Our nucleic acid laboratories clean up samples with magnetic beads in 0.2 mL PCR tubes.
We need a small magnetic bench rack that holds sixteen tubes while the beads separate and the liquid is pipetted off.

1. It takes single tubes or two strips of eight. The tubes are 21 mm long and 6.0 mm across the barrel, with a 7 mm rim. The last 11 mm is a cone of 17 degrees included angle, ending in a round tip of 1.57 mm radius. Strips and our eight-channel pipettes have a 9 mm pitch.
2. Beads must gather on one side of the tube, clear of its bottom, so that a pipette can take the last drop without them. Volumes run from 20 to 150 µL, and each must clear within two minutes.
3. The user must be able to watch every tube clear from the side.
4. Caps are pressed shut in the rack, with up to 60 N on any one tube. The rack must not tip. Afterwards a strip must lift out without bringing the rack with it.
5. Gloved fingertips must be able to take a tube by its rim, without a tool.
6. The rack must stay within 85 x 35 x 25 mm and 100 g, as several are carried on one tray.
7. It is used from 4 °C in the cold room to 70 °C for warm elution. It is rinsed with water and mild soap and wiped with 70% ethanol.
8. We need about 1,000 a year. The maker is a machining shop with vertical mills. It has no taper cutters and no bead blasting.

# The design

**What the brief asks of the geometry**

The hard part is the distance between magnet and tube. Magnetic pull falls steeply with distance, and the tube wall is a cone, so a magnet can easily be close at one height and far away at another. Three other cases matter:

- Capping pushes down at a corner place. I take 70 N for the brief's 60 N.
- A capped strip must come free of a rack that weighs under 1 N.
- The smallest volume, 20 µL, fills only the lowest few millimetres of the tube.

**Design decisions**

1. **Two rows back to back, with the magnets between them.** Each tube gets its own magnet on its inner side. The outer side stays free for viewing and for the pipette tip.
   - I considered rows 9 mm apart, as in a plate. That leaves 3.7 mm between the two pole faces at mid-height, where two 3 mm magnets need more than 6 mm.
   - One shared upright magnet would fit, but it can't follow both cones. Over 7 mm of height its gap would grow by 7 x tan 8.5° = 1.0 mm.

2. **An I-section instead of a solid block.** A solid block of the same outline hides the tubes. It would also weigh more than 110 g with its magnets, over the limit. I cut a channel 11 mm high along each side, which leaves a base, a web and a flange. The web is 14.5 mm thick, equal to the row spacing, so its faces pass through the tube axes and the outer half of each cone is in view.

3. **Row spacing of 14.5 mm.** This leaves 1.7 mm of metal at the thinnest place between opposed magnet pockets, including their glue recesses. At 13 mm only 0.2 mm would be left.

4. **The tube stands on its tip, not on its cone.** A cone with a half angle of 8.5° locks once friction exceeds tan 8.5° = 0.15, which plastic on metal can reach. A half-open cone would also push the tube away from its magnet.
   - Each well therefore ends in a round seat of 1.65 mm radius, sunk 1.4 mm into the base, which holds the tip all round.
   - With the tip down, the tube's cone clears the well by about 0.07 mm a side.
   - The bore above is 6.3 mm, which gives the barrel 0.15 mm a side. A 0.8 mm countersink leads the tip in.

5. **Magnets that lean with the cone.** Each disc is tilted 8.5°, so its pole face is parallel to the tube wall. It lies 0.1 mm behind the well's cone and so about 0.17 mm from a centred tube over its whole height. The pocket opens the groove beside the magnet, and the tube is then guided by the bore above and the seat below.

6. **Discs 7 mm across and 3 mm thick.** Their 7.2 mm pockets leave 1.8 mm between neighbours at the 9 mm pitch. An 8 mm disc with the same play would leave 0.8 mm.
   - The material is nickel-plated NdFeB, grade N48H, good to 120 °C. Ordinary grades have little margin at 70 °C, and a flat disc loses its field sooner than a long one.

7. **Magnet height is a compromise.** The centre is 12.1 mm above the bench. If it were 0.1 mm higher, the tilted pocket cutter would touch the flange, which it clears by 0.08 mm. At this height the pole's lower edge is 4.0 mm above the outside of the tube's tip, which keeps the beads away from the last drop. The price is that the edge is level with about 23 µL, so a 20 µL sample lies just below it.

8. **A base of 80 x 32 mm.** The outer edge of a tube rim is 10.75 mm from the rack's centre line, and the flat underside reaches 15.5 mm. A base only as wide as the web would put the capping force at its very edge.
   - A base of 75 x 30 mm would hold against a push straight down, but one that slants by about 6° would tip it from the rim of an end tube. At 80 x 32 mm that takes about 11°, towards the end or the side.
   - Web and flange run the full length, so the ends stay flush and are cut in one pass. At the full 85 x 35 mm such a rack would weigh 108 g.

9. **Aluminium 6061-T6 for the body.** It doesn't disturb a static field, it mills cleanly and it takes an even anodised coat against water and ethanol. A moulded or die-cast body would need a tool that 1,000 pieces a year don't justify.

10. **Opposed polarity.** The front row shows north and the back row south. Each pair then attracts through the web and pulls itself onto its pocket floors, which helps while the glue cures.

**Making the body**

The body is milled from flat bar in six set-ups:

1. Underside and outline, with both ends cut in one pass to keep the length true.
2. Top face and wells. The wells are cut before the channels, so no drill runs half in air. Ball mills follow the cone and run into the seat, as there is no taper cutter.
3. The two channels, one set-up each, with the body on its side. They are square and open at both ends. The cutter's corner leaves the 0.2 mm blends.
4. The two rows of pockets, one set-up each, on an 8.5° angle plate. The floors are flat and held to 0.05 mm in depth, because they set the magnet gap. A recess 4 mm across and 0.5 mm deep in each floor takes surplus glue.

Chamfers of 0.5 and 0.8 mm break the outer edges. The body is then tumbled to a satin finish, since there is no bead blasting, and clear anodised before any magnet goes in.

**Bought parts**

- 16 disc magnets, 7 x 3 mm, N48H, nickel plated, magnetised along the axis.
- Two-part epoxy, which fills 0.1 mm round each magnet.

**Order of assembly**

1. Wash the body and gauge the wells.
2. Mark the poles of the magnets.
3. Put epoxy in the two opposed pockets at one end.
4. Push the front magnet to its floor and hold it until its partner is in from the back.
5. Go on pair by pair. Like poles side by side repel, so a row fitted alone would not stay down.
6. Wipe the pole faces, check that none stands proud of its cone, and let the epoxy cure.
7. Check polarity and try a strip in both rows.

**Check against the brief**

1. *Tubes, strips and pitch:* met at nominal sizes. There are sixteen wells in two rows of eight at 9 mm pitch.
2. *Beads to one side, clear of the bottom, within two minutes:* to be tested. The magnet begins 4.0 mm above the tip. At 20 µL I estimate 0.35 T at the inner wall, against 0.45 T at the magnet's lower edge, so the smallest samples will be the slowest. Should 20 µL need more than two minutes, the magnets must move down.
3. *View from the side:* met. The front row is seen from the front and the back row from the back.
4. *Capping and lifting out:*
   - Tipping: met for a push straight down. Even at the rim of an end tube, the force falls 4.5 mm inside the end of the flat underside and 4.75 mm inside its long edge. To be tested for a push that slants outwards. With the rim 25.6 mm above the bench, the rack tips over its long edge at a slant of (60 N x 4.75 mm + 1 N x 15.5 mm) / (60 N x 25.6 mm) = 0.20, or about 11°, and over its end at about the same. A thumb on a cap easily slants by 6°, and a careless one may pass 11°, which by this sum tips the rack. This stays open: the buyer must say what slant to allow for, or the base must grow. At 85 x 35 mm it would hold to about 14°, but web and flange must then be lightened to keep within 100 g. The rack must also stand up to slanted capping in a test before release.
   - Strength: met. 70 N over the seat's 8.4 mm² is 8.4 MPa on average, far below the yield of 6061-T6. Where the tip touches less of the seat, the softer plastic gives way first.
   - Release: met for single tubes at nominal size, as the cone stays clear. Strips are to be tested, since their pitch errors use up the 0.07 mm. If one binds, the wells must be cut wider.
5. *Grip by the rim:* to be tested with gloves. The rim stands only 3.6 mm above the flange, the price of a well that reaches the base, and 7.5 mm from the rim behind it. Where gloves can't hold it, the flange has to be thinned from the top.
6. *Size and mass:* met, at 80 x 32 x 22 mm and 98 g (31.1 cm³ x 2.7 g/cm³ = 84 g of body, plus 14 g of magnets).
7. *Temperature and cleaning:* met for the magnets, good to 120 °C against 70 °C, and for intact anodising and nickel in water, mild soap and 70% ethanol. The epoxy bond is to be tested at 70 °C and in ethanol. The channels drain sideways, but each blind seat holds about 7 µL and must be shaken out. The rack must not be autoclaved or bleached, as that harms the magnets, the glue and the anodising.
8. *Volume and shop:* met for the shop. Every cut can be made on a vertical mill without a taper cutter, and the satin finish comes from tumbling. The volume isn't shown yet: the machining time in six set-ups is to be worked out with the maker.

design.py (build123d, millimetres) builds the pieces and their assembly, and ends with product, the parts list, where each made piece names the folder of its shop programs. Its other words: bodies: what moves as one, the first standing still; joins: how the copies of a body hold; order: each copy with the way it comes from, and how far; yearly: how many are made in a year; spec: the ratings, loads, sizes and flows of such a product.

FILE: design.py
"""Magnetic separation rack for sixteen 0.2 mL PCR tubes."""

from math import cos, radians, sin, tan

from build123d import *


# Body: an I-section of base, web and flange
LENGTH = 80  # with the base's width, keeps the rack standing when a cap is pressed at a slant of up to 11 degrees
HEIGHT = 22
BASE_WIDTH = 32
BASE_THICK = 6
FLANGE_WIDTH = 26
FLANGE_THICK = 5
CORNER_R = 4
BEVEL = 0.8  # round the top, at the wells' mouths and along the base
EDGE_BREAK = 0.5  # the other outer edges
ROOT_R = 0.2  # in the channels' inside corners
FLANGE_Z = HEIGHT - FLANGE_THICK

# Wells: tube 0.2 hole, at pitch 9 for strips and multichannel pipettes.
# The round seat holds the tube's tip and stops it before the cone closes on it, so that capping cannot wedge it
PER_ROW = 8
PITCH = 9
ROW_GAP = 14.5  # also the web's thickness: its faces lay half of each cone open
BORE_D = 6.3
CONE_ANGLE = 17  # included, as on the tube
SEAT_R = 1.65  # seat and cone clear a tube 0.2 by 0.07 a side
SEAT_DEPTH = 1.4  # below the channel's floor
WELL_X = [(i - (PER_ROW - 1) / 2) * PITCH for i in range(PER_ROW)]
ROW_Y = ROW_GAP / 2
LEAN = radians(CONE_ANGLE / 2)
SEAT_FLOOR_Z = BASE_THICK - SEAT_DEPTH
APEX_Z = SEAT_FLOOR_Z + SEAT_R - SEAT_R / sin(LEAN)  # of the cone, which runs smoothly into the seat
CONE_TOP_Z = APEX_Z + BORE_D / 2 / tan(LEAN)

# Magnets: one behind each well, leaning with its cone. North faces out in the front row and south in the back row;
# they are glued in as opposed pairs, which pull themselves onto their pocket floors
MAGNET_D = 7  # reaches down to the level of 23 microlitres
MAGNET_THICK = 3
MAGNET_EDGE = 0.2
MAGNET_Z = 12.1
POLE_GAP = 0.1  # of the whole pole face behind the cone
POCKET_D = MAGNET_D + 0.2  # 0.1 of epoxy all round
SUMP_D, SUMP_DEPTH = 4, 0.5  # in the pocket's floor, for surplus epoxy
POLE_Y = ROW_Y - (MAGNET_Z - APEX_Z) * tan(LEAN) - POLE_GAP / cos(LEAN)

# Each plane lies on the pocket floors of one row and faces out of the web
POCKET_PLANES = [
    Plane((0, side * POLE_Y, MAGNET_Z), x_dir=(1, 0, 0), z_dir=(0, side * cos(LEAN), sin(LEAN))).offset(-MAGNET_THICK)
    for side in (-1, 1)
]


def well_cavity():
    """The room of one well: countersink, bore, cone and round seat."""
    bore = BORE_D / 2
    with BuildPart() as well:
        with BuildSketch(Plane.XZ):
            with BuildLine():
                seat = JernArc((0, SEAT_FLOOR_Z), (1, 0), SEAT_R, 90 - CONE_ANGLE / 2)
                Polyline(seat @ 1, (bore, CONE_TOP_Z), (bore, HEIGHT - BEVEL), (bore + BEVEL, HEIGHT), (0, HEIGHT), seat @ 0)
            make_face()
        revolve(axis=Axis.Z)
    return well.part


def make_body():
    well = well_cavity()
    with BuildPart() as body:
        # Base, web and flange
        with BuildSketch():
            RectangleRounded(LENGTH, BASE_WIDTH, CORNER_R)
        extrude(amount=BASE_THICK)
        with BuildSketch(Plane.XY.offset(BASE_THICK)):
            Rectangle(LENGTH, ROW_GAP)
        extrude(amount=FLANGE_Z - BASE_THICK)
        with BuildSketch(Plane.XY.offset(FLANGE_Z)):
            RectangleRounded(LENGTH, FLANGE_WIDTH, CORNER_R)
        extrude(amount=FLANGE_THICK)

        # Chamfers round the underside, the two channels and the top; the facets at the base's corners are even chamfers
        underside, channel_floors, channel_roofs, _ = body.faces().filter_by(Plane.XY).group_by(Axis.Z)
        rims = [edge for edge in (channel_floors + channel_roofs).edges() if abs(edge.center().Y) > ROW_Y + EDGE_BREAK]
        web_ends = body.edges().filter_by(Axis.Z).group_by(Axis.Z)[1]
        chamfer([*underside.edges(), *rims, *web_ends], EDGE_BREAK)
        chamfer(body.edges().group_by(Axis.Z)[-1], BEVEL)

        # Blends in the channels' inside corners
        fillet([edge for edge in body.edges().filter_by(Axis.X) if abs(abs(edge.center().Y) - ROW_Y) < ROOT_R], ROOT_R)

        # Straight bevels along the base, which run out in its round corners
        with BuildSketch(Plane.YZ):
            with Locations((-BASE_WIDTH / 2, BASE_THICK), (BASE_WIDTH / 2, BASE_THICK)):
                RegularPolygon(BEVEL, 4)
        extrude(amount=LENGTH / 2, both=True, mode=Mode.SUBTRACT)

        # Wells
        with GridLocations(PITCH, ROW_GAP, PER_ROW, 2):
            add(well, mode=Mode.SUBTRACT)

        # Magnet pockets and their glue sumps
        for diameter, amount in ((POCKET_D, ROW_Y), (SUMP_D, -SUMP_DEPTH)):
            with BuildSketch(*POCKET_PLANES):
                with GridLocations(PITCH, 0, PER_ROW, 1):
                    Circle(diameter / 2)
            extrude(amount=amount, mode=Mode.SUBTRACT)
    return body.part


def make_magnet():
    """Bought disc: NdFeB N48H (good to 120 C), nickel plated, magnetised along its axis."""
    with BuildPart() as magnet:
        with BuildSketch():
            Circle(MAGNET_D / 2)
        extrude(amount=MAGNET_THICK)
        fillet(magnet.edges().filter_by(GeomType.CIRCLE), MAGNET_EDGE)
    return magnet.part


if __name__ == "__main__":
    body = make_body()
    magnet = make_magnet()
    assembly = Compound(children=[
        Location() * body,  # Body-1
        *[plane.location * Pos(x, 0, 0) * magnet for plane in POCKET_PLANES for x in WELL_X],  # Magnet
    ])

MAGNETS = [f"Magnet-{i + 1}" for i in range(2 * PER_ROW)]
MAGNET_TRAVEL = BASE_WIDTH / 2
GRAMS = 98
WEIGHT = round(GRAMS * 9.81 / 1000, 2)

# Handling: a filled tube 0.2 drops freely onto its seat and lifts out by its weight, also after capping
TUBE_WEIGHT = 0.003  # N
SEAT_PUSH = 0.4  # N a tube, as the hand feels the stop
SEAT_TRAVEL = 0.1  # over which the tip takes up the push
TUBE_TRAVEL = HEIGHT - SEAT_FLOOR_Z
TUBE_RIM_Z = SEAT_FLOOR_Z + 21  # tube 0.2 is 21 long
TUBE_RIM = [WELL_X[0], -ROW_Y, TUBE_RIM_Z]
STRIP_RIM = [0, ROW_Y, TUBE_RIM_Z]
LOAD_CURVE = [(TUBE_TRAVEL, -TUBE_WEIGHT), (SEAT_TRAVEL, -TUBE_WEIGHT), (0, SEAT_PUSH)]
UNLOAD_CURVE = [(0, TUBE_WEIGHT), (TUBE_TRAVEL, TUBE_WEIGHT)]
CAP_CURVE = [[3, 0], [1, 15], [0.5, 8], [0, 30]]  # the cap's bead passes the rim, and the cap lands


def tube_act(name, mate, at, curve, tubes):
    return {"act": name, "mate": mate, "from": curve[0][0], "to": curve[-1][0], "at": at, "hold": "Body-1",
            "by": ["weight", "the tip on its seat"], "curve": [[z, round(tubes * force, 3)] for z, force in curve], "source": "worked"}


product = {
    "name": "Magnetic rack for sixteen 0.2 mL PCR tubes",
    "yearly": 1000,
    "pieces": {
        "Body": {"folder": "body", "material": "aluminium 6061-T6", "finish": "satin anodised aluminium"},
        "Magnet": {"bought": f"MAGNET {MAGNET_D}x{MAGNET_THICK}", "material": "magnet NdFeB N48H", "finish": "nickel"},
    },
    "bodies": {"rack": ["Body-1", *MAGNETS]},
    "joins": [[name, "Body-1", "glue"] for name in MAGNETS],
    "order": [
        {"put": ["Body-1"]},
        *[{"put": [name], "from": list(plane.z_dir), "travel": MAGNET_TRAVEL}
          for pair in zip(MAGNETS[:PER_ROW], MAGNETS[PER_ROW:]) for name, plane in zip(pair, POCKET_PLANES)],
    ],
    "spec": {
        "size": [LENGTH, BASE_WIDTH, HEIGHT],
        "grams": GRAMS,
        "mates": [["Body-1", "tube 0.2 hole"], ["Body-1", "pitch 9"]],
        "wetted": [],  # the sample touches only its tube
        "meets": ["water", "ethanol"],
        "range_c": [4, 80],
        "loads": [{"on": "Body-1", "newtons": 70, "way": [0, 0, -1], "at": [WELL_X[0], -ROW_Y, SEAT_FLOOR_Z]}],  # a tube's cap is pressed shut
        "acts": [
            tube_act("tube into hole", "tube 0.2", TUBE_RIM, LOAD_CURVE, 1),
            tube_act("strip into row", "tube 0.2 strip of 8", STRIP_RIM, LOAD_CURVE, PER_ROW),
            {"act": "lift", "mate": "bench", "from": 0, "to": 50, "grip": "Body-1", "at": [0, 0, HEIGHT / 2],
             "by": ["weight"], "curve": [[0, 0], [0.5, WEIGHT], [50, WEIGHT]], "source": "worked"},
            {"act": "snap cap close", "mate": "tube 0.2", "from": CAP_CURVE[0][0], "to": 0, "at": TUBE_RIM, "hold": "Body-1",
             "by": ["the cap's own plug", "the tip on its seat"], "curve": CAP_CURVE, "source": "usual values"},
            tube_act("tube from hole", "tube 0.2", TUBE_RIM, UNLOAD_CURVE, 1),
            tube_act("strip from row", "tube 0.2 strip of 8", STRIP_RIM, UNLOAD_CURVE, PER_ROW),
        ],
    },
}
